Hi Lena, next job: a suction-side pool cleaner, the sort that runs off the pool's own filter pump through a floating hose and roams the floor alone. No electricity in it. The customer is a large pool-equipment manufacturer who'll sell it under its own label and reopens our price every year. So it has to leave here at €30 or less without the hose, at 20,000 a year.

It's for family pools up to 10 m long and 3 m deep. Count on 100 litres a minute at 0.3 bar of suction. The hose has the usual soft cuff for 38 mm (1 1/2 inch) pool hose. It must swallow seeds and pebbles of 10 mm. It has to change heading by itself at least once a minute, and must not keep winding the hose up. People yank it off the floor with the pump running, by the hose or by a grip, so allow 100 N on either. Dry, it should weigh no more than 2.1 kg. Standing, it has to fit a shelf space 700 mm long, 450 wide and 520 high. It lives in sun and chlorinated water. An owner should be able to change the parts that sand wears out with an ordinary screwdriver. The customer also wants a field in its house colour, at least 120 mm long, that pool walls can't scuff off.

You know what we have: presses up to 650 tonnes, our own toolroom, a small turning and milling shop, welding, pad printing and the assembly benches. Outside we can get extrusions, foam and rubber mouldings, stampings, castings, springs, bar stock, standard fasteners and packaging.

## Design

## What the water has to do

The only supply is 100 l/min at 0.3 bar. It must move the cleaner, steer it and carry dirt, so every main passage has to clear 10 mm. At 3 m depth a sealed hollow would see another 0.3 bar, so the body floods and only closed-cell foam gives lift.

The load cases are 100 N along the hose and 100 N upward on the grip, while suction holds the foot down. I estimate that hold at 70 N, still to be tested.

## Choosing drive, lean and steering

| Choice | Option | At the brief's limits | Result |
|---|---|---|---|
| Drive | Wheels, turbine in the main flow | In a 25 mm passage, 10 mm left for pebbles lets much of the flow bypass the blades; axles and tyres add cost | out |
| | Hinged flapper | Its pivot rubs in sandy water | out |
| | Soft diaphragm | No pivot; its waist opens 12 mm | chosen |
| Tube's angle to the floor | 60° | The handle's top rises to about 527 mm, over the 520 limit | out |
| | 30° | Carries the ball 74 mm further ahead of the foot | out |
| | 45° | 465 mm high | chosen |
| Steering | One 70° stroke a minute, always one way | 120 × 70 / 360 = 23 hose turns in two hours | out |
| | Left, free, right, free | Strokes cancel | chosen |

The order up the leaning tube is foot, diaphragm, float, then a 104 mm ball with the steering and hose swivel. A ring ahead of the ball keeps it off steps and ladders.

## The diaphragm that makes it walk

A silicone sleeve with a flattened waist stands in a flooded chamber. Suction reaches its outside through the gap between two concentric tubes and holds it open. Fast flow lowers the pressure inside and pinches it; the flow stops and it opens again. I expect 3 to 8 beats a second, to be tested.

The inner tube holds 0.15 kg of water at 3.4 m/s (100 l/min through 25 mm), so each stop gives about 0.5 N s along the tube. The hose's water adds to it.

The sleeve's flange is the main seal. With its bead it is 5.5 mm thick in 4.3 mm of room: 22 % squeeze.

## Disc and foot: cling without sticking

The 400 mm TPU disc turns loosely on the foot pad. Its web ends 3 mm above the floor, and 24 runners keep that gap open. Four pad gates, 10.5 mm high, pass pebbles; low slots between them take sand. Gates and slots total about 815 mm², so water enters at 2 m/s.

A 10 mm pebble would have to lift a plain rim by 7 mm to get under it, and the rim is likelier to push it ahead. A higher rim all round would let it in but cost more cling. So eight arches, 13 mm wide at the floor and 10.5 mm high, run from the rim some 62 mm inward, to where the web itself is that high. Each stands midway between two runners, which leave 13 mm or more between them on the way to the gates.

The arches add 8 × 12.3 × 7.5 = 740 mm² to the rim's gap of about 3,500 mm², a fifth. What that takes off the 70 N of hold, and whether eight are enough for pebbles to find one, must be found by test.

## Steering from a side stream

A turbine in the dirt's way would jam. Mine stands beside it, fed through 1 mm strainer slots, and every later gap in the stream's way is wider; only the bearings run closer. A 3.5 mm orifice draws 0.6 × 9.6 mm² × 7.7 m/s = 2.7 l/min.

- **Turbine gives:** a nozzle of 17 mm² makes a jet of 2.6 m/s, and 0.045 kg/s × 2.6 m/s × 10.3 mm = 1.2 N mm at stall.
- **Reducer:** five 12:48 stages, 1,024 to 1. At 90 % a stage the output gear gets 0.7 N m at stall, and turns at about 1 rpm.
- **Swivel needs:** about 0.03 N m of friction, plus the hose's resistance.
- **Limit:** the TPU vanes should fold at about 0.3 N m. That puts some 13 N on the last teeth: 13 / (2.6 × 0.8 × 0.3) = 21 N/mm², which acetal, yielding near 60, bears.

Two pegs on the output gear sweep one row of vanes, then half a turn later the other. The turbine's steel shaft runs in HDPE bushes, the gears on steel pins and a housing stub, all wet.

## Where a 100 N pull goes

From the hose it passes through the swivel's flange, thrust washer, nut, collar, gearbox housing, outer tube, chamber and shells.

- The nut must pass 40 mm barbs, which leaves a 1 mm wide thrust face: 100 / 131 mm² = 0.8 N/mm².
- The shorter cement joint: 100 / (π × 42 × 10) = 0.08 N/mm².
- Two hollow chamber pegs: 50 / 32 mm² = 1.6 N/mm² each in shear, and at most 50 N × 7.5 mm / 47 mm³ = 8 N/mm² in bending, about a fifth of what ABS yields at.

On a lift the fingers settle under the handle's top corner, and the pull passes the bend below the grip at 56 mm: 5.6 N m on about 320 mm³ is 18 N/mm², which ASA bears with its yield point of some 40. Fingers have 40 to 44 mm between grip and ball.

Either pull ends at four beads that hold the pad on the foot. Those need a test.

## Staying upright

Two steel slugs on the foot weigh 46 g each. With the float they should leave 1.2 N of weight under water and 0.06 N m of righting torque, twice the swivel's friction. A 29 g slug in a swinging arm should help pull the nose down at the water line.

## Materials and processes

At 20,000 a year, moulds pay for nearly every plastic shape. Extruded pipe is the exception: a 300 mm core with 0.5° of draft would change the radius by 2.6 mm, and both ends must fit.

| Pieces | Material | Process |
|---|---|---|
| Shells, cover, foot, ball covers, ring halves, turbine lid, arm, cap | ASA, UV-stable | moulded |
| Window | PC | moulded |
| Disc, foot pad, swivel gear | TPU | moulded; pad and gear with slides |
| Diaphragm | silicone | moulded over two cores |
| Float | closed-cell foam | moulded |
| Chamber, turbine housings, gear plate | ABS | moulded |
| Outer tube | ABS | sawn pipe, notches milled |
| Inner tube | PVC | sawn pipe, lead-ins turned |
| Turbine, its pinion, gears, diaphragm ring | acetal | moulded |
| Collar, nut | acetal | moulded, M48 × 2 chased |
| Hose swivel | acetal | moulded |
| Bushes and washers | HDPE | moulded |
| Ballast, arm slug, turbine shaft | stainless 316 | sawn; ballast drilled, shaft ground |

Acetal suits the gears because nylon swells in water. All four reduction gears are alike, so they share one tool. Bought parts are 22 stainless thread-forming screws in four sizes and three dowel pins. There are no cables, and the only hose is the pool's.

## Assembly and service

1. Build the gearbox, close the ball round it, then fit ring, swivel and nut.
2. Cement tube and chamber on, lined up by keys, and add the float.
3. Close the shells, then fit cover and window.
4. Slide in diaphragm and inner tube from below; screw on the foot and snap on pad and disc.

The owner pulls off the pad and undoes four screws to reach the diaphragm.

## Check against the brief

| Target | Verdict |
|---|---|
| 700 × 450 × 520 mm | Size met: about 632 × 400 × 465 standing; standing there unaided missed: dry, it tips onto its ring |
| 2.1 kg dry | Not shown yet: 1.85 kg is an estimate; the pieces are to be weighed |
| €30 at 20,000 a year | Not costed: pieces, moulds and assembly must be priced before release; served by no motor, sawn tubes, shared gears and few screw sizes |
| 100 l/min at 0.3 bar | To be tested: beat and travel |
| 10 mm pebbles | Passages met from the rim's arches on, 10.5 mm at the tightest; between the arches the rim's gap is 3 mm, so whether pebbles find an arch is to be tested |
| 38 mm hose cuff | Met: 35 mm tip, barbs to 40 |
| New heading every minute, no winding | Two opposite strokes a minute expected; their rate and effect on heading to be tested |
| 100 N on hose or grip | Sections worked above hold; the whole path, above all the pad's beads, to be tested |
| 10 m long, 3 m deep | Body floods, so depth doesn't load it; the float's lift at 3 m and coverage to be tested |
| Sun and chlorine | To be tested, above all the acetal of swivel and gears, which free chlorine attacks |
| Screwdriver service | Disc, pad and diaphragm need only four screws undone; whether the pad comes off by hand is to be tested; the gearbox is not an owner's job, yet sand under 1 mm reaches its turbine's bushes: if a test shows wear there, it needs a finer strainer or bushes that an owner can change |
| 120 mm colour field | Met: about 137 mm of coloured float shows behind the window |

Two points stay open. A cleaner that has lost the floor can be rolled some 70° by a steering stroke before it swings back. If trials show that it then misses landing on its disc, float and slugs must be enlarged. Out of water it lies on its ring. On a shelf it could topple onto someone, so before release it must get a stand that keeps it upright and fits the shelf space together with it; the stand's shape and its share of the €30 are to be worked out. The model doesn't have this stand yet.

design.py (build123d, millimetres) builds the pieces and their assembly, and ends with product, the parts list, where each made piece names the folder of its shop programs. Its other words: bodies: what moves as one, the first standing still; joins: how the copies of a body hold; joints: a tree, each at 0 in the pose drawn; holds_by: the pair that keeps a setting, or hand, or load; stops: copies that meet at the end of a range; couples: gears, screws, belts and cables; followers: pushed along until they touch; order: each copy with the way it comes from, and how far; show: about six seconds of the product at work; pushed: stays until it is moved on; limbs: a latch, tab or flap that bends as part of its piece; yearly: how many are made in a year; spec: the ratings, loads, sizes and flows of such a product. Part 1 of 2:

FILE: design.py
"""Disc, pad and foot are drawn on the floor. The body is drawn along its flow tube: x toward its back, y across, z up the
tube (the station). What lies in the ball is drawn the same way round, from the ball's centre."""

import functools
import math

from build123d import *


# Flow tube
LEAN = 45
AXIS_X, AXIS_Z = 22, 25
BALL_S = 464
TUBE = Location((AXIS_X, 0, AXIS_Z), (0, -LEAN, 0))
BALL = TUBE * Pos(0, 0, BALL_S)
DRAFT, SEAT_DRAFT = 0.7, 0.55
PLAY = 0.15


def on_tube(x, z):
    """A place given from the floor, as (x, station) of the tube."""
    p = (TUBE.inverse() * Pos(x, 0, z)).position
    return p.X, p.Z


# Thread-forming screws: shank, head, head height, pilot, clearance hole, boss, well
SCREW_D, SCREW_HEAD, SCREW_HEAD_H, PILOT, CLEAR, BOSS, WELL = 3.5, 6.6, 2.9, 2.8, 4.0, 7.0, 7.4
SMALL_D, SMALL_HEAD, SMALL_HEAD_H, SMALL_PILOT, SMALL_CLEAR, SMALL_BOSS = 2.9, 5.5, 2.4, 2.3, 3.4, 6.2
SCREW_L, LONG_L, SHORT_L = 16, 22, 13
WELL_BOSS, SPIGOT_H = 10.6, 1.5

# Disc
DISC_R, WEB_R, FLAT_R = 200, 195, 127
DISC_TOP, WEB = 14.5, 2.5
DISC_BORE_R, HUB_R, HUB_Z, HUB_TOP = 46.5, 54, 12.5, 17  # hub
RIBS, RIB_ROOT, RIB_CREST, RIB_TIP_Z = 120, 4.2, 2.2, 11.5
RIB_TURN = 1.5
# Runners keep the web off the floor, so that water and dirt come in all round and the cleaner clings with some 70 N
RUNNERS, RUNNER_W, RUNNER_H, RUNNER_TURN = 24, 2.6, 3, 7.5
# Arches in the rim, midway between runners, let in pebbles and seeds of 10 mm, at the cost of some of that cling
ARCHES, ARCH_W, ARCH_H, ARCH_FLANK = 8, 13, 10.5, 87
DISC_HOLES, DISC_HOLE_D, DISC_HOLE_R, DISC_HOLE_TURN = 6, 9, 81, 31

# Foot pad
PAD_R, PAD_SLEEVE_R, PAD_FLANGE_R, PAD_MOUTH_R = 54, 46, 49.5, 39.5
PAD_SOLE, PAD_FLANGE_Z, PAD_FLANGE_T, PAD_TOP = HUB_Z - 0.5, HUB_TOP + 0.5, 3, 27
# Four gates pass pebbles and seeds of 10 mm, which the diaphragm passes too; low slots between them sweep up the sand
GATES, GATE_W, REAR_GATE_W, GATE_H, PAD_SLOT_W, PAD_SLOT_H, GATE_FLANK = 4, 17, 24, 10.5, 12, 3.5, 74
BEADS, BEAD_ARC, BEAD_Z, BEAD_H, BEAD = 4, 40, HUB_Z + 2.2, 3, 0.8

# Foot
RIM_Z, DECK_Z, WALL = 28, 35, 2.5
FOOT_FRONT, FOOT_REAR, FOOT_HALF = -69, 59.5, 88
NECK_R, NECK_Z = 42, HUB_Z
THROAT_S, THROAT_R, SEAT_S, MOUTH_R = 52, 30.8, 48, 18
FOOT_SCREW = (-33, 61)
POST_Y, POST_L, FOOT_SEAT_Y, FOOT_CLEAR = 28, 10.8, 41.5, 3.7
STAY_Y, STAY_T, STAY_END = 30.2, 2.3, (-9, 59)
# Two screws go up through the deck into the shells, so that the foot can't swing about the side screws and off the diaphragm
DECK_SCREW, DECK_BOSS_H, DECK_RIB, DECK_RIB_L = (32, 45), 13, 1.6, 20
BALLAST_AT, BALLAST_D, BALLAST_H = (-10, 57), 25, 12

# Skins. A row is a section: its front (x, station), its back (x, station), half width, where it is widest
# (0 front, 1 back), how full it is (2 an ellipse) and how much its back is pinched.
FOOT_ROWS = [
    (*on_tube(-65, 32), *on_tube(55, 32), 83, 0.45, 2.0, 0.10),
    (*on_tube(-61, 38), *on_tube(52, 44), 81, 0.47, 2.0, 0.04),
    (*on_tube(-59, 44), *on_tube(43, 57), 72, 0.49, 2.0, 0),
    (*on_tube(-61, 50), *on_tube(28, 72), 54, 0.44, 2.1, 0),
    (*on_tube(-67, 58), *on_tube(8, 88), 44, 0.40, 2.25, 0),
    (-42, 108, 32, 88, 39, 0.36, 2.3, 0),
    (-40, 138, 32, 132, 38, 0.34, 2.3, 0),
]
BODY_ROWS = FOOT_ROWS + [
    (-40, 180, 34, 180, 39, 0.32, 2.35, 0),
    (-40, 230, 36, 230, 40, 0.31, 2.35, 0),
    (-40, 280, 37, 280, 40, 0.31, 2.35, 0),
    (-40, 325, 39, 325, 40, 0.32, 2.3, 0),
    (-41, 365, 40, 365, 39, 0.38, 2.2, 0),
    (-40, 400, 40, 400, 38, 0.45, 2.15, 0),
    (-40, 442, 40, 442, 37, 0.57, 2.4, 0),
]
COVER_ROWS = FOOT_ROWS + [
    (-54, 180, 34.5, 180, 40, 0.32, 2.5, 0),
    (-86, 230, 36.5, 230, 44, 0.31, 2.75, 0),
    (-92, 280, 38, 280, 45, 0.31, 2.75, 0),
    (-60, 325, 42, 325, 42, 0.32, 2.4, 0),
    (-42, 365, 52, 365, 39.5, 0.35, 2.15, 0.13),
    (-40, 400, 68, 400, 39, 0.35, 2.0, 0.3),
    (-40, 415, 78, 415, 39, 0.35, 2.0, 0.35),
]
HANDLE_ROWS = [
    (-4, 372, 31, 336, 19, 0.5, 2.0, 0),
    (6, 402, 50, 366, 26, 0.45, 2.0, 0.2),
    (35, 414, 61, 390, 18, 0.45, 2.0, 0.2),
    (59, 420, 72, 405, 11, 0.5, 2.0, 0),
    (78, 434, 89, 423, 8.5, 0.5, 2.0, 0),
    (91, 453, 105, 448, 8, 0.5, 2.0, 0),
    (95, 475, 110, 476, 8, 0.5, 2.0, 0),
    (91, 495, 106, 501, 9, 0.5, 2.2, 0),
    (84, 508, 101, 521, 13, 0.5, 2.6, 0),
    (72, 516, 80, 530, 25, 0.5, 3.6, 0),
    (58, 520.5, 58, 535.5, 39, 0.5, 5.0, 0),
]

# Shells
VENT_CENTRE, VENT_R, VENTS, VENT_FIRST, VENT_STEP = (-50, 100), 56, 4, -86, 15
VENT_L, VENT_W = 9.5, 7
HANDLE_SEAM, SEAM_W, SEAM_DEPTH = [(38, 415), (35.5, 405), (43, 394), (54, 382.5)], 0.8, 0.5
# x, station, and how far right of the seam the head bears
SHELL_SCREWS = [(-33.5, 128, 4), (-33.5, 215, 4), (-33.5, 305, 4), (-33.5, 385, 4), (33, 345, 4), (52, 398, 4), (92, 513, 7.5)]
PILOT_DEPTHS = [26.5, 29, 29, 20.5, 14.5, 13, 10]
KEY_S, KEY_L, KEY_X, KEY_PITCH = 284, 12, -40, 16
RIB_T = 1.3
GUSSET_L, GUSSET_TURNS = 24, (-55, -5, 45)
CRADLES = [(174, 20), (253, -13), (330, -13), (405, 34)]  # station, and the x that each reaches
PEG_S, PEG_D, PEG_Y, PEG_SOCKET_Y = 110, 8, 32, 26

# Cover and window
COVER_GAP, COVER_T = 0.4, 2.4
COVER_EDGE = [(90, 414), (76, 404), (63, 394), (52, 385), (32, 371), (13, 357), (-7, 342), (-22, 326), (-35, 300), (-39, 275), (-37, 255),
              (-31, 223), (-25, 194), (-12, 161), (1, 134), (13, 106), (19, 82), (22, 63), (20, 50), (13, 43), (0, 40.5), (-20, 38.7), (-45, 36.4)]
COVER_SCREW, COVER_SEAT_Y, COVER_BOSS_Y, COVER_FLAT = (-27, 271), 46.4, 44.4, -38.8
WINDOW_S, WINDOW_L, WINDOW_W, WINDOW_FLOOR, WINDOW_TILT, WINDOW_DRAFT = 216.5, 200, 34, 31, 1.5, 2.2
WINDOW_PLANE = Plane((WINDOW_FLOOR, 0, WINDOW_S), x_dir=(math.sin(math.radians(WINDOW_TILT)), 0, math.cos(math.radians(WINDOW_TILT))),
                     z_dir=(math.cos(math.radians(WINDOW_TILT)), 0, -math.sin(math.radians(WINDOW_TILT))))
TROUGH_T, NOTCH, SLOT_FROM, SKIRT_T = 2, 3, -41, 1.4
TAB_AT, TAB_W, TAB_BARB, WINDOW_TIP = 20, 8, 0.5, 0.55
# Float and ballast leave 1.2 N of weight under water, over the pad. They turn the cleaner upright about its tube with 0.06 N m, twice the
# friction of the swivel, whenever the steering leaves that free. Out of water it lies on its ring.
FLOAT_FROM, FLOAT_TO, FLOAT_FRONT, FLOAT_HALF, FLOAT_TOP_HALF = 175.5, 403.5, -11, 32, 17

# Diaphragm drive
CHAMBER_R, CHAMBER_BORE_R, CHAMBER_END_R, PORT_S, CHAMBER_TOP = 25, 22.6, 28.3, 154, 170
PORTS, PORT_R, PORT_W, PORT_ARC = 4, 17.4, 2.6, 55
OUTER_D, OUTER_WALL, OUTER_FROM, OUTER_TO = 42, 2, PORT_S + WALL, BALL_S - 35
TUBE_NOTCH, TUBE_NOTCH_R = 4, 1.5  # in each end of the outer tube, for the key of its socket
INNER_D, INNER_WALL, INNER_FROM, INNER_TO = 28, 1.5, 137, BALL_S - 27
INNER_LEAD, INNER_LEAD_L = 0.7, 2
# The diaphragm is of 45 Shore A. The foot squeezes its flange by a fifth, at the bead; the ring squeezes its outlet by a seventh.
FLANGE_R, FLANGE_T, FLANGE_ROOM, SEAL_R, SEAL_H, SLEEVE_T, SLEEVE_GRIP = 26, 4, 4.3, 24.3, 1.5, 2.2, 0.3
SLEEVE_ROWS = [(56, 32, 32), (68, 31, 32), (86, 21, 33), (104, 12, 33), (118, 18, 30), (132, 25, 25)]  # station, bore along x and y
SLEEVE_TOP, LIP_ROOT, LIP_TIP, LIP_HALF, LIP_SWING = 152, 76, 106, 9, 11
CLAMP_RING_S, CLAMP_RING_H, CLAMP_RING_T = 140, 6, 2.2

# Ball
BALL_R, BALL_T, LIP_R, LIP_FROM, LIP_TO = 52, 2, 28.5, 41, 46.5
BALL_SCREWS, BALL_SEAT_Y = [(27, -26), (34, 21), (-34, 21)], 6
LUG_R, LUG_W, LUG_H = 26.8, 10, 3.6

# Turbine housing. The right half goes round the dirt's passage in one piece; the left half carries the gears, and is only screwed to it
PASSAGE_R, PIPE_R, PIPE_TOP, INLET_R, INLET_Z = 17, 19.2, -17.6, 23.3, -46
HOUSING_T, EAR_T, EAR_R, EAR_FROM, CAGE_R, WAIST_R, OPENING_HALF = 1.7, 2, 45, -35, 23.6, 17.2, 15.5
GUIDES, GUIDE_T, DOWELS, DOWEL_D = 4, 1.4, [(-30, -24), (38, 5)], 3

TURBINE_ANGLE, TURBINE_R, TURBINE_W, TURBINE_GAP, BLADES, BLADE_T, TURBINE_HUB_R = 204, 12.2, 5.4, 1.4, 12, 1.2, 3.2
CUP_FLOOR, CUP_R = 23.8, TURBINE_R + TURBINE_GAP + 0.1
TURBINE_Y, LID_Y = CUP_FLOOR + TURBINE_GAP + TURBINE_W / 2, CUP_FLOOR + 2 * TURBINE_GAP + TURBINE_W
INTAKE_AT, INTAKE_R, NOZZLE_W, JET_R, DRAIN_AT, DRAIN_W, ORIFICE_AT, ORIFICE_D = (4, 0), 9.5, 2.2, 10.3, (-22, -10), 5, (0, -29), 3.5
LID_SCREW_R, LID_SCREW_ANGLE, LID_SEAT_Y = 17, 48, 39
STRAINER_R, STRAINER_SLOTS, STRAINER_SLOT_W, STRAINER_PITCH, STRAINER_BAR = 10, 6, 1, 2.3, 1.4
SHAFT_D, SHAFT_FROM, SHAFT_L, SHAFT_FLAT, SHAFT_FLAT_L = 3, 29.8, 67, 1.1, 5
BEARING_D, BEARING_L, BEARING_FLANGE_D, BEARING_FLANGE_T, TOWER_Y = 6, 6, 8, 0.8, 22.3

# Gears
MODULE, SHIFT, BACKLASH, PINION_Z, WHEEL_Z, STAGES = 0.8, 0.3, 0.16, 12, 48, 5
STAGE = MODULE * (PINION_Z + WHEEL_Z) / 2
GEAR_Y, LAYER, GEAR_T = 23.5, 3.1, 2.6
PINION_L = 2 * LAYER - GEAR_T - PLAY
OUTPUT_AT, STUB_D, OUTPUT_HUB_D = (0, 10), 7, 11
PIN_D, PIN_L, PIN_Y = 3, 24, 18.3
PILLARS, PILLAR_Y, PLATE_Y, PLATE_T, PLATE_HALF, PLATE_FOOT = [(30, -11.5), (-30, 11.5)], 28, 39, 2, 21, 4.4

# Steering. Two pegs on the output gear sweep through the swivel gear's upper row of vanes, and half a turn later through the
# lower one. Each minute the hose is so turned some 70 degrees one way and as far back, and in between the swivel is free for 12 s, twice.
# The vanes are of 95 Shore A. They fold and let a peg pass if the hose is held with more than about 0.3 N m, which the gears bear
DRIVE_PEG_D, DRIVE_PEG_R, DRIVE_PEG_PITCH, DRIVE_PEG_Y = 3, 16.3, 28, 19.5
VANES, VANE_R, VANE_ROOT, VANE_TIP, VANE_H, VANE_RIDGE, VANE_OFFSET = 18, 23, 2.2, 1.4, 6, 1.2, 17
VANE_ROWS = [OUTPUT_AT[1] - VANE_OFFSET, OUTPUT_AT[1] + VANE_OFFSET]
VANE_RELIEF = 2  # off each vane's outer corner, which passes the teeth of the last pinion and the output gear
SPOOL_FROM, DOGS, DOG_FROM, DOG_TO, DOG_W = -16, 4, 31.5, 38, 9

# Swivel. The spigot takes the cuff of 38 mm (1 1/2 inch) pool hose.
# The M48 x 2 threads of nut and collar are chased after moulding
SWIVEL_R, SWIVEL_BORE_R, SWIVEL_FROM, SWIVEL_TIP = 16.5, 12.8, -22, 108
SPIGOT_R, SPIGOT_TIP_R, BARB_R, BARBS, BARB_FIRST, BARB_PITCH = 18.2, 17.5, 20, 3, 76, 5.5
# The suction pulls the swivel's foot onto its washer with 17 N: a face seal, so that no water is drawn through the gears
TAIL_R, WASHER_SEAT = 14.6, SWIVEL_FROM - 1.2
THREAD_R, THREAD_PITCH, THREAD_L, THREAD_TO, COLLAR_FROM, COLLAR_TO = 24, 2, 11, 62.6, 31.5, 65
COLLAR_FLANGE_R, COLLAR_FLANGE_T, COLLAR_FLAT, COLLAR_NOSE_R = 27, 3, 24.5, 22.5
BUSH_R, BUSH_L, BUSH_TAPER, WASHER_T, THRUST_R, THRUST_FROM, THRUST_T = 20.8, 16, 0.15, 1, 21.3, 65.6, 2.2
# However hard the nut is tightened, the thrust washer's skirt meets the collar and leaves the swivel 0.9 of its end play
NUT_R, NUT_FROM, NUT_TO, NUT_RIBS, NUT_DRAW, END_PLAY = 26.6, 56, 72, 18, 0.3, 1.2
NUT_BORE_R, NUT_RECESS_R, NUT_CEILING = BARB_R + 0.3, 22.7, THRUST_FROM + THRUST_T + END_PLAY + WASHER_T

# Deflector ring and weight arm
RING_S, RING_TILT, RING_HALF, RING_W, RING_T, RING_EDGE = 521, 7, 7, 14.5, 2, 6.2
RING_PLANE = Plane((0, 0, RING_S), x_dir=(math.cos(math.radians(RING_TILT)), 0, math.sin(math.radians(RING_TILT))),
                   z_dir=(-math.sin(math.radians(RING_TILT)), 0, math.cos(math.radians(RING_TILT))))
NOSE_X, NOSE_R, NOSE_ARC, RING_REAR = -76, 58, 70, (58, 39.5)
RING_CUT, HOOD_LEAN = 59.4, 2.5
RING_HUB_R, DECK_R, SPINE_HALF, SPINE_END = 27.3, 34, 12, -95
TONGUE_Y, TONGUE_L, TONGUE_HALF = 12, 5.5, 3.8
NUT_HOLE_X, NUT_HOLE_R = 0.7, NUT_R + 2.8
PAWL_ROOT, PAWL_AT, PAWL_T, PAWL_SLOT, PAWL_TIP_R = 15, 50, 1.6, 1.4, NUT_R + 0.4  # degrees, then sizes
ARM_X, ARM_L, ARM_W, EYE_R = -84, 58, 8, 4.6
ARM_PIN_D, ARM_PIN_L = 4, 18
STEM_TOP, STEM_FOOT, STEM_RIB, HEAD_D, HEAD_L = 15, 8.5, 2.4, 22, 25
SLUG_D, SLUG_L, CAP_T = 16, 18, 2
ARM_RANGE, ARM_STOP, ARM_CEILING = (-45, 15), 6.1, 2.3


# ---------------------------------------------------------------- shapes that several pieces use

def slope(degrees):
    return math.tan(math.radians(degrees))


def polar(centre, radius, degrees):
    return centre[0] + radius * math.cos(math.radians(degrees)), centre[1] + radius * math.sin(math.radians(degrees))


def bearing(a, b):
    return math.degrees(math.atan2(b[1] - a[1], b[0] - a[0]))


def profile(*points, y=0):
    """A face through points (x, z), to turn about z or to draw along y."""
    return Face(Wire.make_polygon([(x, y, z) for x, z in points]))


def turned(*points):
    return Solid.revolve(profile(*points), 360, Axis.Z)


def peg(at, y0, y1, d, draft=DRAFT):
    """A boss or a core pin along y at (x, z): d across at y0, and growing by the draft toward y1."""
    plane = Plane((at[0], y0, at[1]), x_dir=(0, 0, 1), z_dir=(0, y1 - y0, 0))
    if not draft:
        return Solid.make_cylinder(d / 2, abs(y1 - y0), plane)
    return Solid.make_cone(d / 2, d / 2 + abs(y1 - y0) * slope(draft), abs(y1 - y0), plane)


def block(x0, x1, y0, y1, z0, z1):
    return Solid.make_box(abs(x1 - x0), abs(y1 - y0), abs(z1 - z0), Plane((min(x0, x1), min(y0, y1), min(z0, z1))))


def web(x0, x1, z0, z1, y0, y1, draft=DRAFT):
    """A rib that stands along y, of that plan at y0 and growing by the draft toward y1."""
    g = abs(y1 - y0) * slope(draft)
    plans = [[(x0 - e, y, z0 - e), (x1 + e, y, z0 - e), (x1 + e, y, z1 + e), (x0 - e, y, z1 + e)] for y, e in ((y0, 0), (y1, g))]
    return Solid.make_loft([Wire.make_polygon(p) for p in plans], ruled=True)


def channel(a, b, y0, y1, width, draft=DRAFT):
    """A slot along y between two places (x, z): so wide at y0, and growing by the draft toward y1."""
    with BuildPart() as slot:
        with BuildSketch(Plane((a[0], y0, a[1]), x_dir=(b[0] - a[0], 0, b[1] - a[1]), z_dir=(0, y1 - y0, 0))):
            with Locations((math.dist(a, b) / 2, 0)):
                SlotCenterToCenter(math.dist(a, b), width)
        extrude(amount=abs(y1 - y0), taper=-draft)
    return slot.part


def even(rows, count):
    """So many rows at even steps, on smooth curves through the given ones."""
    steps = [math.dist(a[:5], b[:5]) ** 0.75 for a, b in zip(rows, rows[1:])]
    rates = [[(q - p) / h for p, q in zip(a, b)] for a, b, h in zip(rows, rows[1:], steps)]
    slopes = [rates[0], *([(p * k + q * h) / (h + k) for p, q in zip(a, b)] for a, b, h, k in zip(rates, rates[1:], steps, steps[1:])), rates[-1]]
    out = []
    for i in range(count):
        s, k = i * sum(steps) / (count - 1), 0
        while k < len(steps) - 1 and s > steps[k]:
            s, k = s - steps[k], k + 1
        t, h = s / steps[k], steps[k]
        out.append([(1 + 2 * t) * (1 - t) ** 2 * a + t * (1 - t) ** 2 * h * p + t * t * (3 - 2 * t) * b + t * t * (t - 1) * h * q
                    for a, b, p, q in zip(rows[k], rows[k + 1], slopes[k], slopes[k + 1])])
    return out


def spot(row, angle, draft=0):
    """The point of a section at that angle from its front, round by its left side; the draft leans it in from the seam."""
    x0, z0, x1, z1, half, widest, full, pinch = row
    c, s = -math.cos(angle), math.sin(angle)
    r = (abs(c) ** full + abs(s) ** full) ** (-1 / full)
    u = c * r
    y = half * s * r * (1 - pinch * max(u, 0) ** 2)
    along = widest + u / 2 + (0.5 - widest) * u * u - u * y * slope(draft) / math.hypot(x1 - x0, z1 - z0)
    return Vector(x0 + (x1 - x0) * along, -y, z0 + (z1 - z0) * along)


def skin(rows, inset=0.0, past=0.0, count=30):
    """The smooth solid through the rows, inset by a wall. past: only its left half, which reaches so far past the seam."""
    left = past > 0
    fine, draft, wires = even(rows, 4 * count - 3), 1.2 * left, []
    for i in range(0, len(fine), 4):
        row, before, after = fine[i], fine[max(i - 1, 0)], fine[min(i + 1, len(fine) - 1)]
        facing = Vector(row[1] - row[3], 0, row[2] - row[0]).normalized()
        points = []
        for k in range(15 if left else 28):
            angle = k * math.pi / 14
            along = spot(after, angle, draft) - spot(before, angle, draft)
            normal = (spot(row, angle + 0.01, draft) - spot(row, angle - 0.01, draft)).cross(along).normalized()
            points.append(spot(row, angle, draft) - normal * inset + along * (inset * normal.dot(facing) / along.dot(facing)))
        if left:
            points[0].Y = points[-1].Y = 0
            points = [p + Vector(0, past * math.cos(k * math.pi / 14) ** 2, 0) for k, p in enumerate(points)]
            wires.append(Wire([Edge.make_spline(points, parameters=list(range(15))), Edge.make_line(points[-1], points[0])]))
        else:
            wires.append(Wire([Edge.make_spline(points, periodic=True, parameters=list(range(29)))]))
    return Solid.make_loft(wires)


def narrowed(row, by):
    x0, z0, x1, z1, half, *rest = row
    dx, dz = ((b - a) * by / math.hypot(x1 - x0, z1 - z0) for a, b in ((x0, x1), (z0, z1)))
    return x0 + dx, z0 + dz, x1 - dx, z1 - dz, half - 1.1 * by, *rest


@functools.cache
def shell_skin(inset):
    """The left half of body and handle."""
    past = 0.4 + 0.2 * inset
    return skin(BODY_ROWS, inset, past).fuse(skin([narrowed(row, inset) for row in HANDLE_ROWS], 0, past, 22))


@functools.cache
def cover_skin(inset):
    return skin(COVER_ROWS, inset - COVER_GAP - COVER_T)


def under_deck(draft=0):
    """All that lies below the foot's deck, as the tube sees it; the draft lifts it toward the left."""
    return block(-200, 200, -200, 200, -150, 0).moved(TUBE.inverse() * Pos(0, 0, DECK_Z) * Rot(-draft, 0, 0))


def before_hood():
    """The hood ends in a shallow V."""
    x, s, _, _, half = HANDLE_ROWS[-1][:5]
    plans = [[(0, y, -high), (0, y, high), (-deep, y, high), (-deep, y, -high)] for y, deep, high in ((half + 5, 10, 14), (-3, 6, 10))]
    return Solid.make_loft([Wire.make_polygon(plan) for plan in plans], ruled=True).moved(Pos(x + 0.05, -half, s + RING_HALF) * Rot(0, 0, -HOOD_LEAN))


def lens(grow, z0, z1, draft=WINDOW_DRAFT):
    """The window's outline, grown all round, between two heights over its floor, with draft."""
    ends = [(z, grow + z * slope(draft)) for z in (z0, z1)]
    return Solid.make_loft([Wire([Edge.make_ellipse(WINDOW_L / 2 + g, WINDOW_W / 2 + g, WINDOW_PLANE.offset(z))]) for z, g in ends], ruled=True)


def in_window(shape):
    return shape.moved(WINDOW_PLANE.location)


def teeth(count, shift, z=0.0):
    """The face of an involute gear, with a tooth on +x."""
    module, pressure = MODULE, math.radians(20)
    pitch = module * count / 2
    base, root, tip = pitch * math.cos(pressure), pitch - module * (1.25 - shift), pitch + module * min(1 + shift, 1.2)
    thick = module * (math.pi / 2 + 2 * shift * math.tan(pressure)) - BACKLASH / 2
    involute = lambda a: math.tan(a) - a
    half = lambda r: math.degrees(thick / pitch / 2 + involute(pressure) - involute(math.acos(min(base / r, 1))))
    start = max(base, root)
    radii = [start + (tip - start) * f for f in (0, 0.2, 0.55, 1)]
    at = lambda r, a: Vector(*polar((0, 0), r, a), z)
    edges, step = [], 360 / count
    for k in range(count):
        rise, fall = ([at(r, k * step + way * half(r)) for r in radii] for way in (-1, 1))
        edges += [Edge.make_spline(rise), Edge.make_line(rise[-1], fall[-1]), Edge.make_spline(fall[::-1])]
        gap = [at(root, k * step + half(start)), at(root, (k + 1) * step - half(start))]
        edges.append(Edge.make_line(*gap))
        if root < base:
            edges += [Edge.make_line(fall[0], gap[0]), Edge.make_line(gap[1], at(start, (k + 1) * step - half(start)))]
    return Face(Wire(edges))


def meshed(stage):
    """The turn at which that stage's pinion meshes with the next wheel."""
    if stage == STAGES:
        return 0
    line = bearing(TRAIN[stage], TRAIN[stage + 1])
    return (line - (180 - (line + 180 - meshed(stage + 1)) * WHEEL_Z) / PINION_Z) % (360 / PINION_Z)


# The train runs from the turbine to and fro between the two pins, one layer further in at each stage.
GEAR_PINS = [OUTPUT_AT, polar(OUTPUT_AT, STAGE, -90)]
TURBINE_AT = polar(OUTPUT_AT, STAGE, TURBINE_ANGLE)
TRAIN = [TURBINE_AT, *(GEAR_PINS[k % 2] for k in range(STAGES))]
JET_AT = polar(TURBINE_AT, JET_R, bearing(TURBINE_AT, INTAKE_AT) + math.degrees(math.acos(JET_R / math.dist(TURBINE_AT, INTAKE_AT))))
LID_SCREWS = [polar(TURBINE_AT, LID_SCREW_R, side * LID_SCREW_ANGLE) for side in (-1, 1)]


# ---------------------------------------------------------------- disc and foot

def make_disc():
    under = DISC_TOP - WEB
    with BuildPart() as runner:
        extrude(profile((HUB_R + 6, under + 0.5), (HUB_R + 14, under - RUNNER_H), (FLAT_R, under - RUNNER_H), (WEB_R - 6, 0), (WEB_R - 4, 0),
                        (WEB_R - 1.5, RUNNER_H + 0.8), (FLAT_R, under + 0.5)), RUNNER_W / 2, both=True)
    with BuildPart() as rib:
        with BuildSketch(Plane.YZ.offset(FLAT_R - 2)):
            Trapezoid(RIB_ROOT, DISC_TOP + 1, 90 - math.degrees(math.atan((RIB_ROOT - RIB_CREST) / 2 / DISC_TOP)), align=(Align.CENTER, Align.MIN))
        extrude(amount=DISC_R - FLAT_R + 2)
        extrude(profile((FLAT_R + 0.5, DISC_TOP - 1), (WEB_R - 0.5, RUNNER_H + 1.1), (WEB_R + 2, RUNNER_H + 1.5), (DISC_R, RIB_TIP_Z - 3),
                        (DISC_R, RIB_TIP_Z - 1), (DISC_R - 1.5, RIB_TIP_Z), (FLAT_R + 0.5, DISC_TOP - 0.02)), RIB_ROOT, both=True,
                        mode=Mode.INTERSECT)
    with BuildPart() as hood:
        # The roof and flanks of an arch; they take in the two ribs above it.
        with BuildSketch(Plane.YZ.offset(FLAT_R)):
            Trapezoid(ARCH_W + 2 * WEB, DISC_TOP + 1, ARCH_FLANK, align=(Align.CENTER, Align.MIN))
        extrude(amount=DISC_R - FLAT_R + 1)
        extrude(profile((FLAT_R + 4, under + 0.2), (WEB_R - 0.5, RUNNER_H + 0.7), (WEB_R + 2, RUNNER_H + 1), (DISC_R, RIB_TIP_Z - 4),
                        (DISC_R, ARCH_H + 1), (DISC_R - 1.5, ARCH_H + WEB), (FLAT_R + 4, ARCH_H + WEB)), ARCH_W, both=True,
                        mode=Mode.INTERSECT)
    with BuildPart() as arch:
        with BuildSketch(Plane.YZ.offset(FLAT_R + 5)):
            Trapezoid(ARCH_W, ARCH_H, ARCH_FLANK, align=(Align.CENTER, Align.MIN))
        extrude(amount=DISC_R - FLAT_R)
    with BuildPart() as disc:
        revolve(profile((DISC_BORE_R, HUB_Z), (HUB_R, HUB_Z), (HUB_R + 4, under), (FLAT_R, under), (WEB_R, RUNNER_H), (WEB_R - 0.1, RUNNER_H + WEB),
                        (FLAT_R, DISC_TOP), (HUB_R + 3, DISC_TOP), (HUB_R, HUB_TOP), (DISC_BORE_R + 0.1, HUB_TOP)), Axis.Z)
        with PolarLocations(0, RIBS, RIB_TURN):
            add(rib.part)
        with PolarLocations(0, RUNNERS, RUNNER_TURN):
            add(runner.part)
        with PolarLocations(0, ARCHES):
            add(hood.part)
            add(arch.part, mode=Mode.SUBTRACT)
        with Locations((0, 0, DISC_TOP)), PolarLocations(DISC_HOLE_R, DISC_HOLES, DISC_HOLE_TURN):
            Hole(DISC_HOLE_D / 2, WEB + 1)
    return disc.part


def make_foot_pad():
    with BuildPart() as pad:
        revolve(profile((PAD_R - 4.5, 0), (PAD_R - 0.8, 0), (PAD_R - 0.15, 3), (PAD_R, PAD_SOLE), (PAD_SLEEVE_R, PAD_SOLE + 0.2),
                        (PAD_SLEEVE_R, PAD_FLANGE_Z),
                        (PAD_FLANGE_R, PAD_FLANGE_Z + 0.1), (PAD_FLANGE_R, PAD_FLANGE_Z + 1), (PAD_SLEEVE_R, PAD_FLANGE_Z + PAD_FLANGE_T + 1),
                        (PAD_SLEEVE_R - 0.5, PAD_TOP),
                        (NECK_R + 0.8, PAD_TOP), (NECK_R + 0.1, PAD_TOP - 1.5), (NECK_R - 0.1, NECK_Z), (PAD_MOUTH_R, NECK_Z),
                        (PAD_MOUTH_R + 0.1, GATE_H - 0.3), (PAD_R - 5.2, GATE_H - 2)), Axis.Z)
        # Four beads catch in the groove of the foot's neck.
        bead = profile((NECK_R + 1, BEAD_Z + BEAD_H), (NECK_R, BEAD_Z + BEAD_H), (NECK_R - BEAD, BEAD_Z + 1), (NECK_R - BEAD, BEAD_Z + 0.3),
            (NECK_R, BEAD_Z), (NECK_R + 1, BEAD_Z))
        with PolarLocations(0, BEADS, -BEAD_ARC / 2):
            add(Solid.revolve(bead, BEAD_ARC, Axis.Z))
        # Water comes in every 45 degrees, by a gate and a slot in turn; the rear gate is wider.
        for k in range(2 * GATES):
            width, height = (PAD_SLOT_W, PAD_SLOT_H) if k % 2 else (GATE_W if k else REAR_GATE_W, GATE_H)
            with BuildSketch(Plane.YZ.rotated((0, 0, k * 180 / GATES)).offset(PAD_MOUTH_R - 5)):
                Trapezoid(width, height, GATE_FLANK, align=(Align.CENTER, Align.MIN))
            extrude(amount=PAD_R - PAD_MOUTH_R + 10, mode=Mode.SUBTRACT)
    return pad.part


def foot_outline(z, inset):
    row = (FOOT_FRONT + inset, z, FOOT_REAR - inset, z, FOOT_HALF - inset, *FOOT_ROWS[0][5:])
    return Face(Wire([Edge.make_spline([spot(row, k * math.pi / 14) for k in range(28)], periodic=True, parameters=list(range(29)))]))


def throat(radius, z, top_radius, station):
    """The funnel from the upright neck to the leaning tube."""
    return Solid.make_loft([Wire.make_circle(radius, Plane.XY.offset(z)), Wire.make_circle(top_radius, Plane(TUBE).offset(station))], ruled=True)


def foot_seat():
    """The chamber's seat, which keeps a rim on its low side only."""
    socket = turned((0, SEAT_S), (CHAMBER_END_R + PLAY, SEAT_S), (CHAMBER_END_R + 0.3, THROAT_S + 1), (0, THROAT_S + 1))
    return socket.fuse(block(-8, 50, -50, 50, SEAT_S, THROAT_S + 1)).moved(TUBE)


def foot_mouth(grow=0):
    """The mouth in the seat; it runs straight down."""
    seat = Plane(TUBE).offset(SEAT_S)
    return Solid.make_loft([Wire.make_circle(MOUTH_R + grow, seat), Wire.make_circle(MOUTH_R + grow + 0.2,
        Plane(seat.origin - Vector(0, 0, 6), x_dir=seat.x_dir, z_dir=seat.z_dir))], ruled=True)


def stay(side):
    """The web that ties a post to the throat."""
    (x, z), (end, low) = FOOT_SCREW, STAY_END
    start, top = x + BOSS / 2 - 0.5, z + PILOT / 2
    with BuildPart() as rib:
        with BuildSketch(Plane.XY.offset(DECK_Z - 1)):
            with Locations((start, side * STAY_Y)):
                Rectangle(end - start, STAY_T, align=(Align.MIN, Align.CENTER))
        extrude(amount=top - DECK_Z + 1, taper=DRAFT)
        extrude(profile((start, top), (end, low), (end, top)), FOOT_HALF, both=True, mode=Mode.SUBTRACT)
    return rib.part


def make_foot():
    x, z = FOOT_SCREW
    with BuildPart() as foot:
        loft([foot_outline(RIM_Z, 0), foot_outline(DECK_Z - 2.5, 0.06), foot_outline(DECK_Z - 0.8, 1), foot_outline(DECK_Z, 2.2)], ruled=True)
        loft([foot_outline(RIM_Z - 1, WALL - 0.2), foot_outline(DECK_Z - WALL, WALL + 0.4)], mode=Mode.SUBTRACT)
        add(throat(NECK_R, DECK_Z, THROAT_R, THROAT_S))
        add(foot_seat(), mode=Mode.SUBTRACT)
        revolve(profile((0, NECK_Z), (NECK_R - 1, NECK_Z), (NECK_R - 0.15, NECK_Z + 1.5), (NECK_R - 0.13, BEAD_Z - 0.1),
                        (NECK_R - BEAD - 0.1, BEAD_Z + 0.2), (NECK_R - BEAD - 0.1, BEAD_Z + 1.2),
                        (NECK_R - 0.1, BEAD_Z + BEAD_H + 0.2), (NECK_R + 0.1, DECK_Z - WALL), (0, DECK_Z - WALL)), Axis.Z)
        for side in (-1, 1):
            # A hollow post for the screw through each shell
            with BuildSketch(Plane.XY.offset(DECK_Z)):
                with Locations((x, side * (POST_Y + POST_L / 2))):
                    Rectangle(BOSS + 1.2, POST_L + 0.6)
            extrude(amount=z - DECK_Z + BOSS / 2, taper=DRAFT)
            top = foot.edges().filter_by(Axis.X).filter_by(lambda e: abs(e.center().Z - z - BOSS / 2) < 0.1)
            chamfer(top.filter_by(lambda e: side * e.center().Y > POST_Y + POST_L / 2), 1.2)
            add(stay(side))
            with BuildSketch(Plane.XY.offset(DECK_Z - WALL)):
                with Locations((x, side * (POST_Y + POST_L / 2 + 0.5))):
                    Rectangle(BOSS - 3, POST_L - 4)
            extrude(amount=z - DECK_Z - 1, taper=DRAFT, mode=Mode.SUBTRACT)
            add(peg(FOOT_SCREW, side * (POST_Y - 1), side * (POST_Y + POST_L + 1), PILOT - 0.2, 0.5), mode=Mode.SUBTRACT)
            # The boss under each ballast slug
            with Locations((BALLAST_AT[0], side * BALLAST_AT[1], DECK_Z)):
                add(turned((0, -1), (BOSS / 2 + 0.15, -1), (BOSS / 2, BALLAST_H - LONG_L - 1), (0, BALLAST_H - LONG_L - 1)))
                add(turned((0, 1), (PILOT / 2 + 0.05, 1), (PILOT / 2 - 0.08, BALLAST_H - LONG_L - 2), (0, BALLAST_H - LONG_L - 2)),
                    mode=Mode.SUBTRACT)
        revolve(profile((0, NECK_Z), (NECK_R - WALL + 0.1, NECK_Z), (NECK_R - WALL - 0.3, DECK_Z - WALL), (0, DECK_Z - WALL)), Axis.Z,
                        mode=Mode.SUBTRACT)
        add(throat(NECK_R - WALL - 0.3, DECK_Z - WALL, THROAT_R - 3.5, SEAT_S - WALL), mode=Mode.SUBTRACT)
        add(foot_mouth(), mode=Mode.SUBTRACT)
        with Locations(*[(DECK_SCREW[0], side * DECK_SCREW[1], DECK_Z) for side in (-1, 1)]):
            Hole(CLEAR / 2, WALL)
    return foot.part


def make_ballast():
    with BuildPart() as ballast:
        Cylinder(BALLAST_D / 2, BALLAST_H, align=(Align.CENTER, Align.CENTER, Align.MIN))
        Hole(CLEAR / 2)
    return ballast.part


# ---------------------------------------------------------------- shells, cover and window

def vents():
    """The four openings by which a shell floods and drains."""
    cuts = []
    for k in range(VENTS):
        angle = VENT_FIRST + k * VENT_STEP
        x, z = polar(VENT_CENTRE, VENT_R, angle)
        plane = Plane((x, -25, z), x_dir=(math.cos(math.radians(angle)), 0, math.sin(math.radians(angle))), z_dir=(0, -1, 0))
        face = Face.make_rect(VENT_L - 1, VENT_W - 1, plane)
        cuts.append(Solid.extrude_taper(face.fillet_2d(1.2, face.vertices()), Vector(0, -55, 0), -1).moved(TUBE.inverse()))
    return cuts


def handle_seam():
    """The fine groove round the handle's root."""
    banks = [Edge.make_spline([(x + shift, -60, s) for x, s in HANDLE_SEAM]) for shift in (-SEAM_W / 2, SEAM_W / 2)]
    strip = Face(Wire([*banks, *(Edge.make_line(banks[0] @ end, banks[1] @ end) for end in (0, 1))]))
    return Solid.extrude(strip, Vector(0, 57, 0)).cut(shell_skin(0).moved(Pos(0, SEAM_DEPTH, 0)))


def ball_room():
    return Solid.make_sphere(BALL_R + 0.3, Plane((0, 0, BALL_S), x_dir=(0, 1, 0), z_dir=(0, 0, 1)))


DECK_SEAT = TUBE.inverse() * Pos(DECK_SCREW[0], -DECK_SCREW[1], DECK_Z)


def deck_pocket():
    """The hollow between a deck screw's boss and the wall, open below."""
    with BuildPart() as pocket:
        with BuildSketch(Plane.XY.offset(-1)):
            with Locations((0, -BOSS / 2)):
                Rectangle(BOSS - 2 * DECK_RIB, DECK_RIB_L, align=(Align.CENTER, Align.MAX))
        extrude(amount=DECK_BOSS_H - WALL + 1, taper=DRAFT)
    return pocket.part.moved(DECK_SEAT)


def deck_boss():
    """The left shell's boss for a deck screw; two ribs and a roof tie it to the wall."""
    with BuildPart() as boss:
        add(web(-BOSS / 2, BOSS / 2, -1, DECK_BOSS_H, BOSS / 2, -DECK_RIB_L))
        fillet(boss.faces().sort_by(Axis.Y)[-1].edges().filter_by(Axis.Z), BOSS / 2 - 1)
    return boss.part.moved(DECK_SEAT) - deck_pocket()


def deck_pilot():
    depth = SHORT_L - WALL + 0.5
    return turned((0, -1), (PILOT / 2 + 0.05, -1), (PILOT / 2 - 0.08, depth), (0, depth)).moved(DECK_SEAT)


def shell_half(wells):
    """Either shell, drawn on the left: with the screws' wells, or with the bosses that they cut into."""
    foot_screw = on_tube(*FOOT_SCREW)
    with BuildPart() as ribs:
        add([web(-50, reach, s - RIB_T / 2, s + RIB_T / 2, 2, -45, 0.55) for s, reach in CRADLES])
        Cylinder(OUTER_D / 2 + PLAY, 1000, mode=Mode.SUBTRACT)
    with BuildPart() as room:
        add(shell_skin(WALL))
        add(ribs.part, mode=Mode.SUBTRACT)
        add([peg((x, s), 2, -45, WELL_BOSS if wells else BOSS) for x, s, _ in SHELL_SCREWS], mode=Mode.SUBTRACT)
        if not wells:
            add([web(x, x + math.copysign(12, x), s - 1, s + 1, 2, -30) for x, s, _ in SHELL_SCREWS[:5]], mode=Mode.SUBTRACT)
        add([peg((0, PEG_S), -PEG_SOCKET_Y, -45, PEG_D + 3.6), peg(foot_screw, WALL - FOOT_SEAT_Y, -60, WELL_BOSS)], mode=Mode.SUBTRACT)
        # Three gussets spread the foot screw's load into the wall.
        gusset = web(-RIB_T / 2, RIB_T / 2, WELL / 2, GUSSET_L, WALL + 0.1 - FOOT_SEAT_Y, -60)
        add([gusset.moved(Pos(foot_screw[0], 0, foot_screw[1]) * Rot(0, turn, 0)) for turn in GUSSET_TURNS], mode=Mode.SUBTRACT)
        add(deck_boss(), mode=Mode.SUBTRACT)
    with BuildPart() as shell:
        add(shell_skin(0))
        add(room.part, mode=Mode.SUBTRACT)
        add(block(-200, 200, 0, 9, -100, 600), mode=Mode.SUBTRACT)
        add(peg(COVER_SCREW, -COVER_BOSS_Y, SHORT_L + 1 - COVER_SEAT_Y, SMALL_BOSS))
        add([under_deck(0.55), before_hood(), ball_room(), lens(NOTCH, -9, 20, 0), handle_seam(), *vents()], mode=Mode.SUBTRACT)
        add([peg(COVER_SCREW, -30, -50, SMALL_PILOT - 0.2, 0.5), peg((0, PEG_S), -PEG_Y - 0.5, 1 - PEG_SOCKET_Y, PEG_D + 0.2),
             peg(foot_screw, -FOOT_SEAT_Y, -70, WELL - 0.3), peg(foot_screw, -30, -45, FOOT_CLEAR, 0)], mode=Mode.SUBTRACT)
        add(turned((0, 0), (BOSS / 2 - 0.4, 0), (BOSS / 2 - 0.3, 1), (0, 1)).moved(DECK_SEAT))
        add(deck_pilot(), mode=Mode.SUBTRACT)
    return shell.part


def key(side):
    """On the underside each shell has a key, and a notch for the other's."""
    s = KEY_S + side * KEY_PITCH / 2
    return block(KEY_X + 0.1, KEY_X + WALL - 0.1, 0, -side * SPIGOT_H, s - KEY_L / 2, s + KEY_L / 2)


def key_notch(side):
    s = KEY_S - side * KEY_PITCH / 2
    return block(KEY_X - 0.5, KEY_X + WALL + 1, -side, side * (SPIGOT_H + 0.6), s - KEY_L / 2 - 0.1, s + KEY_L / 2 + 0.1)


def make_shell_left():
    with BuildPart() as shell:
        add(shell_half(False))
        add([peg((x, s), SPIGOT_H, 0, BOSS - 0.2) for x, s, _ in SHELL_SCREWS])
        add([peg((x, s), -depth, SPIGOT_H, PILOT - 0.3, 0.5) for (x, s, _), depth in zip(SHELL_SCREWS, PILOT_DEPTHS)], mode=Mode.SUBTRACT)
        add(key(-1))
        add(key_notch(-1), mode=Mode.SUBTRACT)
    return shell.part


def make_shell_right():
    with BuildPart() as shell:
        add(shell_half(True).mirror(Plane.XZ))
        add(key(1))
        add(key_notch(1), mode=Mode.SUBTRACT)
        for x, s, seat in SHELL_SCREWS:
            add([peg((x, s), seat, 60, WELL - 0.3), peg((x, s), -1, 10, CLEAR, 0), peg((x, s), SPIGOT_H, -1, BOSS + 0.2)], mode=Mode.SUBTRACT)
    return shell.part


def cover_edge():
    """The outline, seen from the side, of all that lies in front of the cover."""
    edge = Edge.make_spline([(x, -120, s) for x, s in COVER_EDGE])
    (x0, s0), (x1, s1) = COVER_EDGE[0], COVER_EDGE[-1]
    rest = [Vector(x, -120, s) for x, s in ((x1, s1), (-160, s1), (-160, 480), (x0, 480), (x0, s0))]
    return Wire([edge, *(Edge.make_line(a, b) for a, b in zip(rest, rest[1:]))])


def before_cover(outline):
    return Solid.extrude(Face(outline), Vector(0, 240, 0)).fuse(block(-160, COVER_FLAT, -120, 120, 200, 330))


def tab_rooms(grow):
    """The two strips across the window in which its four tabs stand."""
    return [in_window(block(x - TAB_W / 2 - grow, x + TAB_W / 2 + grow, -25, 25, -6, 0.5)) for x in (-TAB_AT, TAB_AT)]


def cover_holes(side):
    return [peg(COVER_SCREW, side * COVER_SEAT_Y, side * 60, SMALL_HEAD + 0.8),
        peg(COVER_SCREW, side * (COVER_BOSS_Y - 1), side * 50, SMALL_CLEAR, 0)]


def make_cover():
    with BuildPart() as slot:
        add(lens(-SKIRT_T - 0.6, -4, 1))
        add(in_window(block(-WINDOW_L, SLOT_FROM, -30, 30, -9, 9)), mode=Mode.SUBTRACT)
        add([lens(0, -4, 1) & room for room in tab_rooms(0.5)])
    with BuildPart() as cover:
        add(cover_skin(0))
        add(cover_skin(COVER_T).cut(lens(TROUGH_T, -TROUGH_T, 20)), mode=Mode.SUBTRACT)
        add([before_cover(cover_edge()), under_deck()], mode=Mode.SUBTRACT)
        add(lens(0, 0, 20), mode=Mode.SUBTRACT)
        add([slot.part, *cover_holes(-1), *cover_holes(1)], mode=Mode.SUBTRACT)
    return cover.part


def make_window():
    under = -TROUGH_T - 0.2
    with BuildPart() as barb:
        loft([Face(Wire([Edge.make_ellipse(WINDOW_L / 2 + g, WINDOW_W / 2 + g, WINDOW_PLANE.offset(z))])) for z,
            g in ((under, TAB_BARB), (under - 0.4, TAB_BARB), (under - 2.4, -0.5))], ruled=True)
    with BuildPart() as window:
        add(lens(-PLAY, under, 20, -DRAFT) & cover_skin(0))
        add(in_window(block(-WINDOW_L, WINDOW_L, -30, 30, -9, 0)).cut(*tab_rooms(0)), mode=Mode.SUBTRACT)
        add([barb.part & room for room in tab_rooms(0)])
        add(in_window(block(0, 5, -5, 5, -1, 20).moved(Pos(WINDOW_L / 2 - WINDOW_TIP, 0, 0) * Rot(0, -DRAFT, 0))), mode=Mode.SUBTRACT)
        add(lens(-PLAY - SKIRT_T, -6, 20, -DRAFT) & cover_skin(COVER_T), mode=Mode.SUBTRACT)
    return window.part


def float_room():
    """The float's ends lean in toward the window."""
    top, lean = WINDOW_FLOOR + 1, 2.5
    return Solid.extrude(profile((FLOAT_FRONT, FLOAT_FROM), (top, FLOAT_FROM + lean), (top, FLOAT_TO - lean), (FLOAT_FRONT, FLOAT_TO), y=-40),
        Vector(0, 80, 0))


def make_float():
    r, middle, length = OUTER_D / 2 + 0.3, (FLOAT_FROM + FLOAT_TO) / 2, FLOAT_TO - FLOAT_FROM
    with BuildPart() as foam:
        with BuildSketch(Plane.XY.offset(middle)) as section:
            Polygon((FLOAT_FRONT, -FLOAT_HALF), (8, 2 - FLOAT_HALF), (WINDOW_FLOOR, 4 - FLOAT_TOP_HALF), (WINDOW_FLOOR, FLOAT_TOP_HALF - 4),
                (8, FLOAT_HALF - 2), (FLOAT_FRONT, FLOAT_HALF), align=None)
            fillet(section.vertices().group_by(Axis.X)[1], 25)
            Circle(r, mode=Mode.SUBTRACT)
            Polygon((0, -r), (0, r), (FLOAT_FRONT, r + 0.5), (FLOAT_FRONT, -r - 0.5), align=None, mode=Mode.SUBTRACT)
        extrude(amount=length / 2, both=True)
        add(float_room(), mode=Mode.INTERSECT)
        add(in_window(block(-WINDOW_L, WINDOW_L, -40, 40, -TROUGH_T - 0.3, 9)), mode=Mode.SUBTRACT)
        # A notch clears the boss below the handle.
        x, s, _ = SHELL_SCREWS[4]
        clear = WELL_BOSS / 2 + 1.2
        extrude(profile((x - clear, s - clear), (x, s - clear - 1), (x, s + clear + 1), (x - clear, s + clear)), FLOAT_HALF, both=True,
                mode=Mode.SUBTRACT)
    return foam.part


# ---------------------------------------------------------------- diaphragm drive

def tube_key(floor, way):
    """The key on a socket's floor, which enters the outer tube's notch from that way: it clocks the tube before the cement grabs."""
    half, top, r = TUBE_NOTCH / 2 - 0.06, TUBE_NOTCH - 0.3, OUTER_D / 2 - OUTER_WALL + 0.2
    flank = [(half, -0.5), (half - 0.03, top - TUBE_NOTCH_R), (half - TUBE_NOTCH_R + 0.3, top)]
    outline = [(r + 0.02 * z, side * y, floor + way * z) for side in (-1, 1) for y, z in flank[::side]]
    return Solid.make_loft([Wire.make_polygon(outline), Wire.make_polygon([(OUTER_D / 2 + 0.8, y, z) for _, y, z in outline])], ruled=True)


def make_valve_chamber():
    shoulder, socket = SEAT_S + FLANGE_ROOM, OUTER_D / 2 + 0.05
    with BuildPart() as chamber:
        revolve(profile((FLANGE_R + 0.4, SEAT_S), (CHAMBER_END_R - 0.5, SEAT_S), (CHAMBER_END_R, SEAT_S + 0.7), (CHAMBER_END_R, shoulder + 1.8),
                        (CHAMBER_R, shoulder + 3), (CHAMBER_R - 1, PORT_S),
                        (socket + WALL, OUTER_FROM + 3), (socket + WALL - 0.1, CHAMBER_TOP), (socket + 0.6, CHAMBER_TOP),
                        (socket + 0.12, CHAMBER_TOP - 1), (socket, OUTER_FROM),
                        (INNER_D / 2 + 0.3, OUTER_FROM), (INNER_D / 2 + 0.3, PORT_S + 0.7), (INNER_D / 2 + 1, PORT_S), (CHAMBER_BORE_R - 1, PORT_S),
                        (CHAMBER_BORE_R, shoulder),
                        (FLANGE_R + 0.3, shoulder)), Axis.Z)
        # Four curved ports let the suction between the tubes reach the outside of the diaphragm.
        with BuildSketch(Plane.XY.offset(PORT_S)):
            for k in range(PORTS):
                SlotArc(Edge.make_circle(PORT_R, start_angle=(k + 0.5) * 360 / PORTS - PORT_ARC / 2,
                    end_angle=(k + 0.5) * 360 / PORTS + PORT_ARC / 2), PORT_W)
        extrude(amount=WALL, mode=Mode.SUBTRACT)
        add(tube_key(OUTER_FROM, 1))
        for side in (-1, 1):
            add(peg((0, PEG_S), side * PEG_Y, side * (CHAMBER_R - 1.5), PEG_D - 0.1))
            add(peg((0, PEG_S), side * (CHAMBER_R - 0.4), side * (PEG_Y + 1), PEG_D - 3.6), mode=Mode.SUBTRACT)
    return chamber.part


def plain_tube(d, wall, length):
    with BuildPart() as tube:
        with BuildSketch():
            Circle(d / 2)
            Circle(d / 2 - wall, mode=Mode.SUBTRACT)
        extrude(amount=length)
    return tube.part


def make_outer_tube():
    length = OUTER_TO - OUTER_FROM
    with BuildPart() as tube:
        add(plain_tube(OUTER_D, OUTER_WALL, length))
        with BuildSketch(Plane.YZ):
            with Locations((0, 0), (0, length)):
                RectangleRounded(TUBE_NOTCH, 2 * TUBE_NOTCH, TUBE_NOTCH_R)
        extrude(amount=OUTER_D, mode=Mode.SUBTRACT)
    return tube.part


def make_inner_tube():
    """Both ends have a lead-in, so that either slides into the diaphragm."""
    r, length = INNER_D / 2, INNER_TO - INNER_FROM
    with BuildPart() as tube:
        revolve(profile((r - INNER_WALL, 0), (r - INNER_LEAD, 0), (r, INNER_LEAD_L), (r, length - INNER_LEAD_L), (r - INNER_LEAD, length),
                        (r - INNER_WALL, length)), Axis.Z)
    return tube.part


def sleeve(grow):
    """The diaphragm's flattened middle: its bore, grown by a wall."""
    rings = [[(polar((0, 0), deep / 2 + grow, a)[0], polar((0, 0), wide / 2 + grow, a)[1], s) for a in range(0, 360, 15)] for s, deep,
        wide in SLEEVE_ROWS]
    return Solid.make_loft([Wire([Edge.make_spline(ring, periodic=True, parameters=list(range(25)))]) for ring in rings])

def make_diaphragm():
    (first, inlet, _), (last, outlet, _) = SLEEVE_ROWS[0], SLEEVE_ROWS[-1]
    start, grip = SEAT_S + FLANGE_ROOM - FLANGE_T, INNER_D / 2 + SLEEVE_T
    with BuildPart() as diaphragm:
        add(sleeve(SLEEVE_T))
        add(sleeve(0), mode=Mode.SUBTRACT)
        revolve(profile((MOUTH_R, start), (SEAL_R - 0.8, start), (SEAL_R - 0.3, start - SEAL_H), (SEAL_R + 0.3, start - SEAL_H),
                        (SEAL_R + 0.8, start), (FLANGE_R, start), (FLANGE_R, start + FLANGE_T), (MOUTH_R + 1.5, start + FLANGE_T),
                        (inlet / 2 + SLEEVE_T + 0.3, first), (inlet / 2 - 0.2, first)), Axis.Z)
        revolve(profile((outlet / 2 - 0.2, last), (outlet / 2 + SLEEVE_T + 0.2, last), (grip + 0.8, CLAMP_RING_S - 3), (grip + 0.8, CLAMP_RING_S),
                        (grip, CLAMP_RING_S),
                        (grip, CLAMP_RING_S + CLAMP_RING_H), (grip + 0.5, CLAMP_RING_S + CLAMP_RING_H + 0.5), (grip - 0.4, SLEEVE_TOP),
                        (INNER_D / 2 + 0.4, SLEEVE_TOP),
                        (INNER_D / 2 - SLEEVE_GRIP, SLEEVE_TOP - 2), (INNER_D / 2 - SLEEVE_GRIP, INNER_FROM), (outlet / 2, INNER_FROM)), Axis.Z)
    return diaphragm.part


def make_diaphragm_ring():
    r = INNER_D / 2 + SLEEVE_T - 0.05
    with BuildPart() as ring:
        revolve(profile((r + 0.5, 0), (r + CLAMP_RING_T, 0), (r + CLAMP_RING_T - 0.1, CLAMP_RING_H), (r + 0.5, CLAMP_RING_H),
                        (r + 0.07, CLAMP_RING_H - 0.6), (r, 0.6)), Axis.Z)
    return ring.part


# ---------------------------------------------------------------- ball and steering gearbox

def wheel_y(stage):
    """How far left of the middle the wheel of that stage begins."""
    return GEAR_Y + (STAGES - stage) * LAYER


def flow_body(grow=0):
    stop = OUTER_TO - BALL_S
    return turned((0, INLET_Z), (INLET_R + grow, INLET_Z), (INLET_R + grow, stop + 2 + grow), (PIPE_R + grow, stop + 3.3 + grow),
                  (PIPE_R + grow, PIPE_TOP + grow - 0.15), (PASSAGE_R, PIPE_TOP + grow), (0, PIPE_TOP + grow))


def flow_room():
    """The outer tube's socket, the passage round the inner tube's end, and the seat of the swivel's washer."""
    socket, stop, under = OUTER_D / 2 + 0.06, OUTER_TO - BALL_S, WASHER_SEAT - 2
    return turned((0, INLET_Z), (socket + 0.7, INLET_Z), (socket + 0.1, INLET_Z + 1), (socket, stop), (socket - OUTER_WALL, stop),
                  (PASSAGE_R + 0.1, stop + 2.5), (PASSAGE_R, under), (SWIVEL_BORE_R + 0.5, under), (SWIVEL_BORE_R, WASHER_SEAT - 1),
                  (SWIVEL_BORE_R, WASHER_SEAT), (PASSAGE_R - 0.05, WASHER_SEAT), (PASSAGE_R, PIPE_TOP - 0.7), (PASSAGE_R + 0.5, PIPE_TOP + 0.1),
                  (0, PIPE_TOP + 0.1))


def waist(grow):
    """The left half's wall, as (r, z): close round the swivel gear's hub, and wide round its rows of vanes."""
    (low, high), half = VANE_ROWS, VANE_H / 2 + 0.5 + grow
    near, far = WAIST_R + grow, CAGE_R + grow
    return [(near, PIPE_TOP + 0.3 + grow / 10), (near, low - half - 0.5), (far, low - half), (far, low + half), (near, low + half + 0.5),
            (near, high - half - 0.5), (far, high - half)]


def housing_room(side):
    """The swivel gear's cage, and the groove and seat of the collar."""
    seat, groove = THREAD_R + PLAY, COLLAR_FROM + COLLAR_FLANGE_T + 0.05
    cage = [(0, PIPE_TOP - 2), *waist(0)] if side < 0 else [(0, PIPE_TOP), (PASSAGE_R + 1, PIPE_TOP), (CAGE_R, PIPE_TOP + 0.5)]
    with BuildPart() as room:
        revolve(profile(*cage, (CAGE_R, COLLAR_FROM - 0.4), (COLLAR_FLANGE_R + 0.7, COLLAR_FROM), (COLLAR_FLANGE_R + 0.7, groove - 0.1),
                        (seat, groove + 0.5), (seat, LIP_FROM), (0, LIP_FROM + 14)), Axis.Z)
        add(block(-20, 20, side * (COLLAR_FLAT + PLAY), side * 30, COLLAR_FROM - 1, groove + 1), mode=Mode.SUBTRACT)
        add(block(-50, 50, -side, -side * 50, -60, 60), mode=Mode.SUBTRACT)
    return room.part


def housing_half(side):
    outside = CAGE_R + HOUSING_T
    cage = [(0, PIPE_TOP - 0.5), *waist(HOUSING_T)] if side < 0 else [(0, PIPE_TOP - 3.5), (outside, PIPE_TOP - 1.3)]
    with BuildPart() as half:
        revolve(profile(*cage, (outside, COLLAR_FROM - 2.3), (COLLAR_FLANGE_R + 2.7, COLLAR_FROM - 1.8), (COLLAR_FLANGE_R + 2.7, COLLAR_FROM + 5),
                        (THREAD_R + 2.3, COLLAR_FROM + 5.5), (THREAD_R + 2.3, LIP_FROM - 0.8), (THREAD_R - 0.5, LIP_FROM - 0.1),
                        (0, LIP_FROM - 0.1)), Axis.Z)
        add(block(-50, 50, side * (COLLAR_FLAT + 2.6), side * 50, 0, 50), mode=Mode.SUBTRACT)
        add(peg((0, 0), side * EAR_T, 0, 2 * EAR_R, 0) & block(-50, 50, -50, 50, EAR_FROM, COLLAR_FROM))
        add(block(-50, 50, 0, -side * 50, -60, 60), mode=Mode.SUBTRACT)
        add([peg(at, -3, 3, CLEAR, 0) for at in BALL_SCREWS], mode=Mode.SUBTRACT)
    return half.part


def hollows_left():
    """The shaft's way through its tower, and the pillars' cores."""
    return [peg(TURBINE_AT, BEARING_L + 0.3 - TOWER_Y, 1, SHAFT_D + 1.2), *(peg(at, SHORT_L - PILLAR_Y + 1, 1, 2.8) for at in PILLARS)]
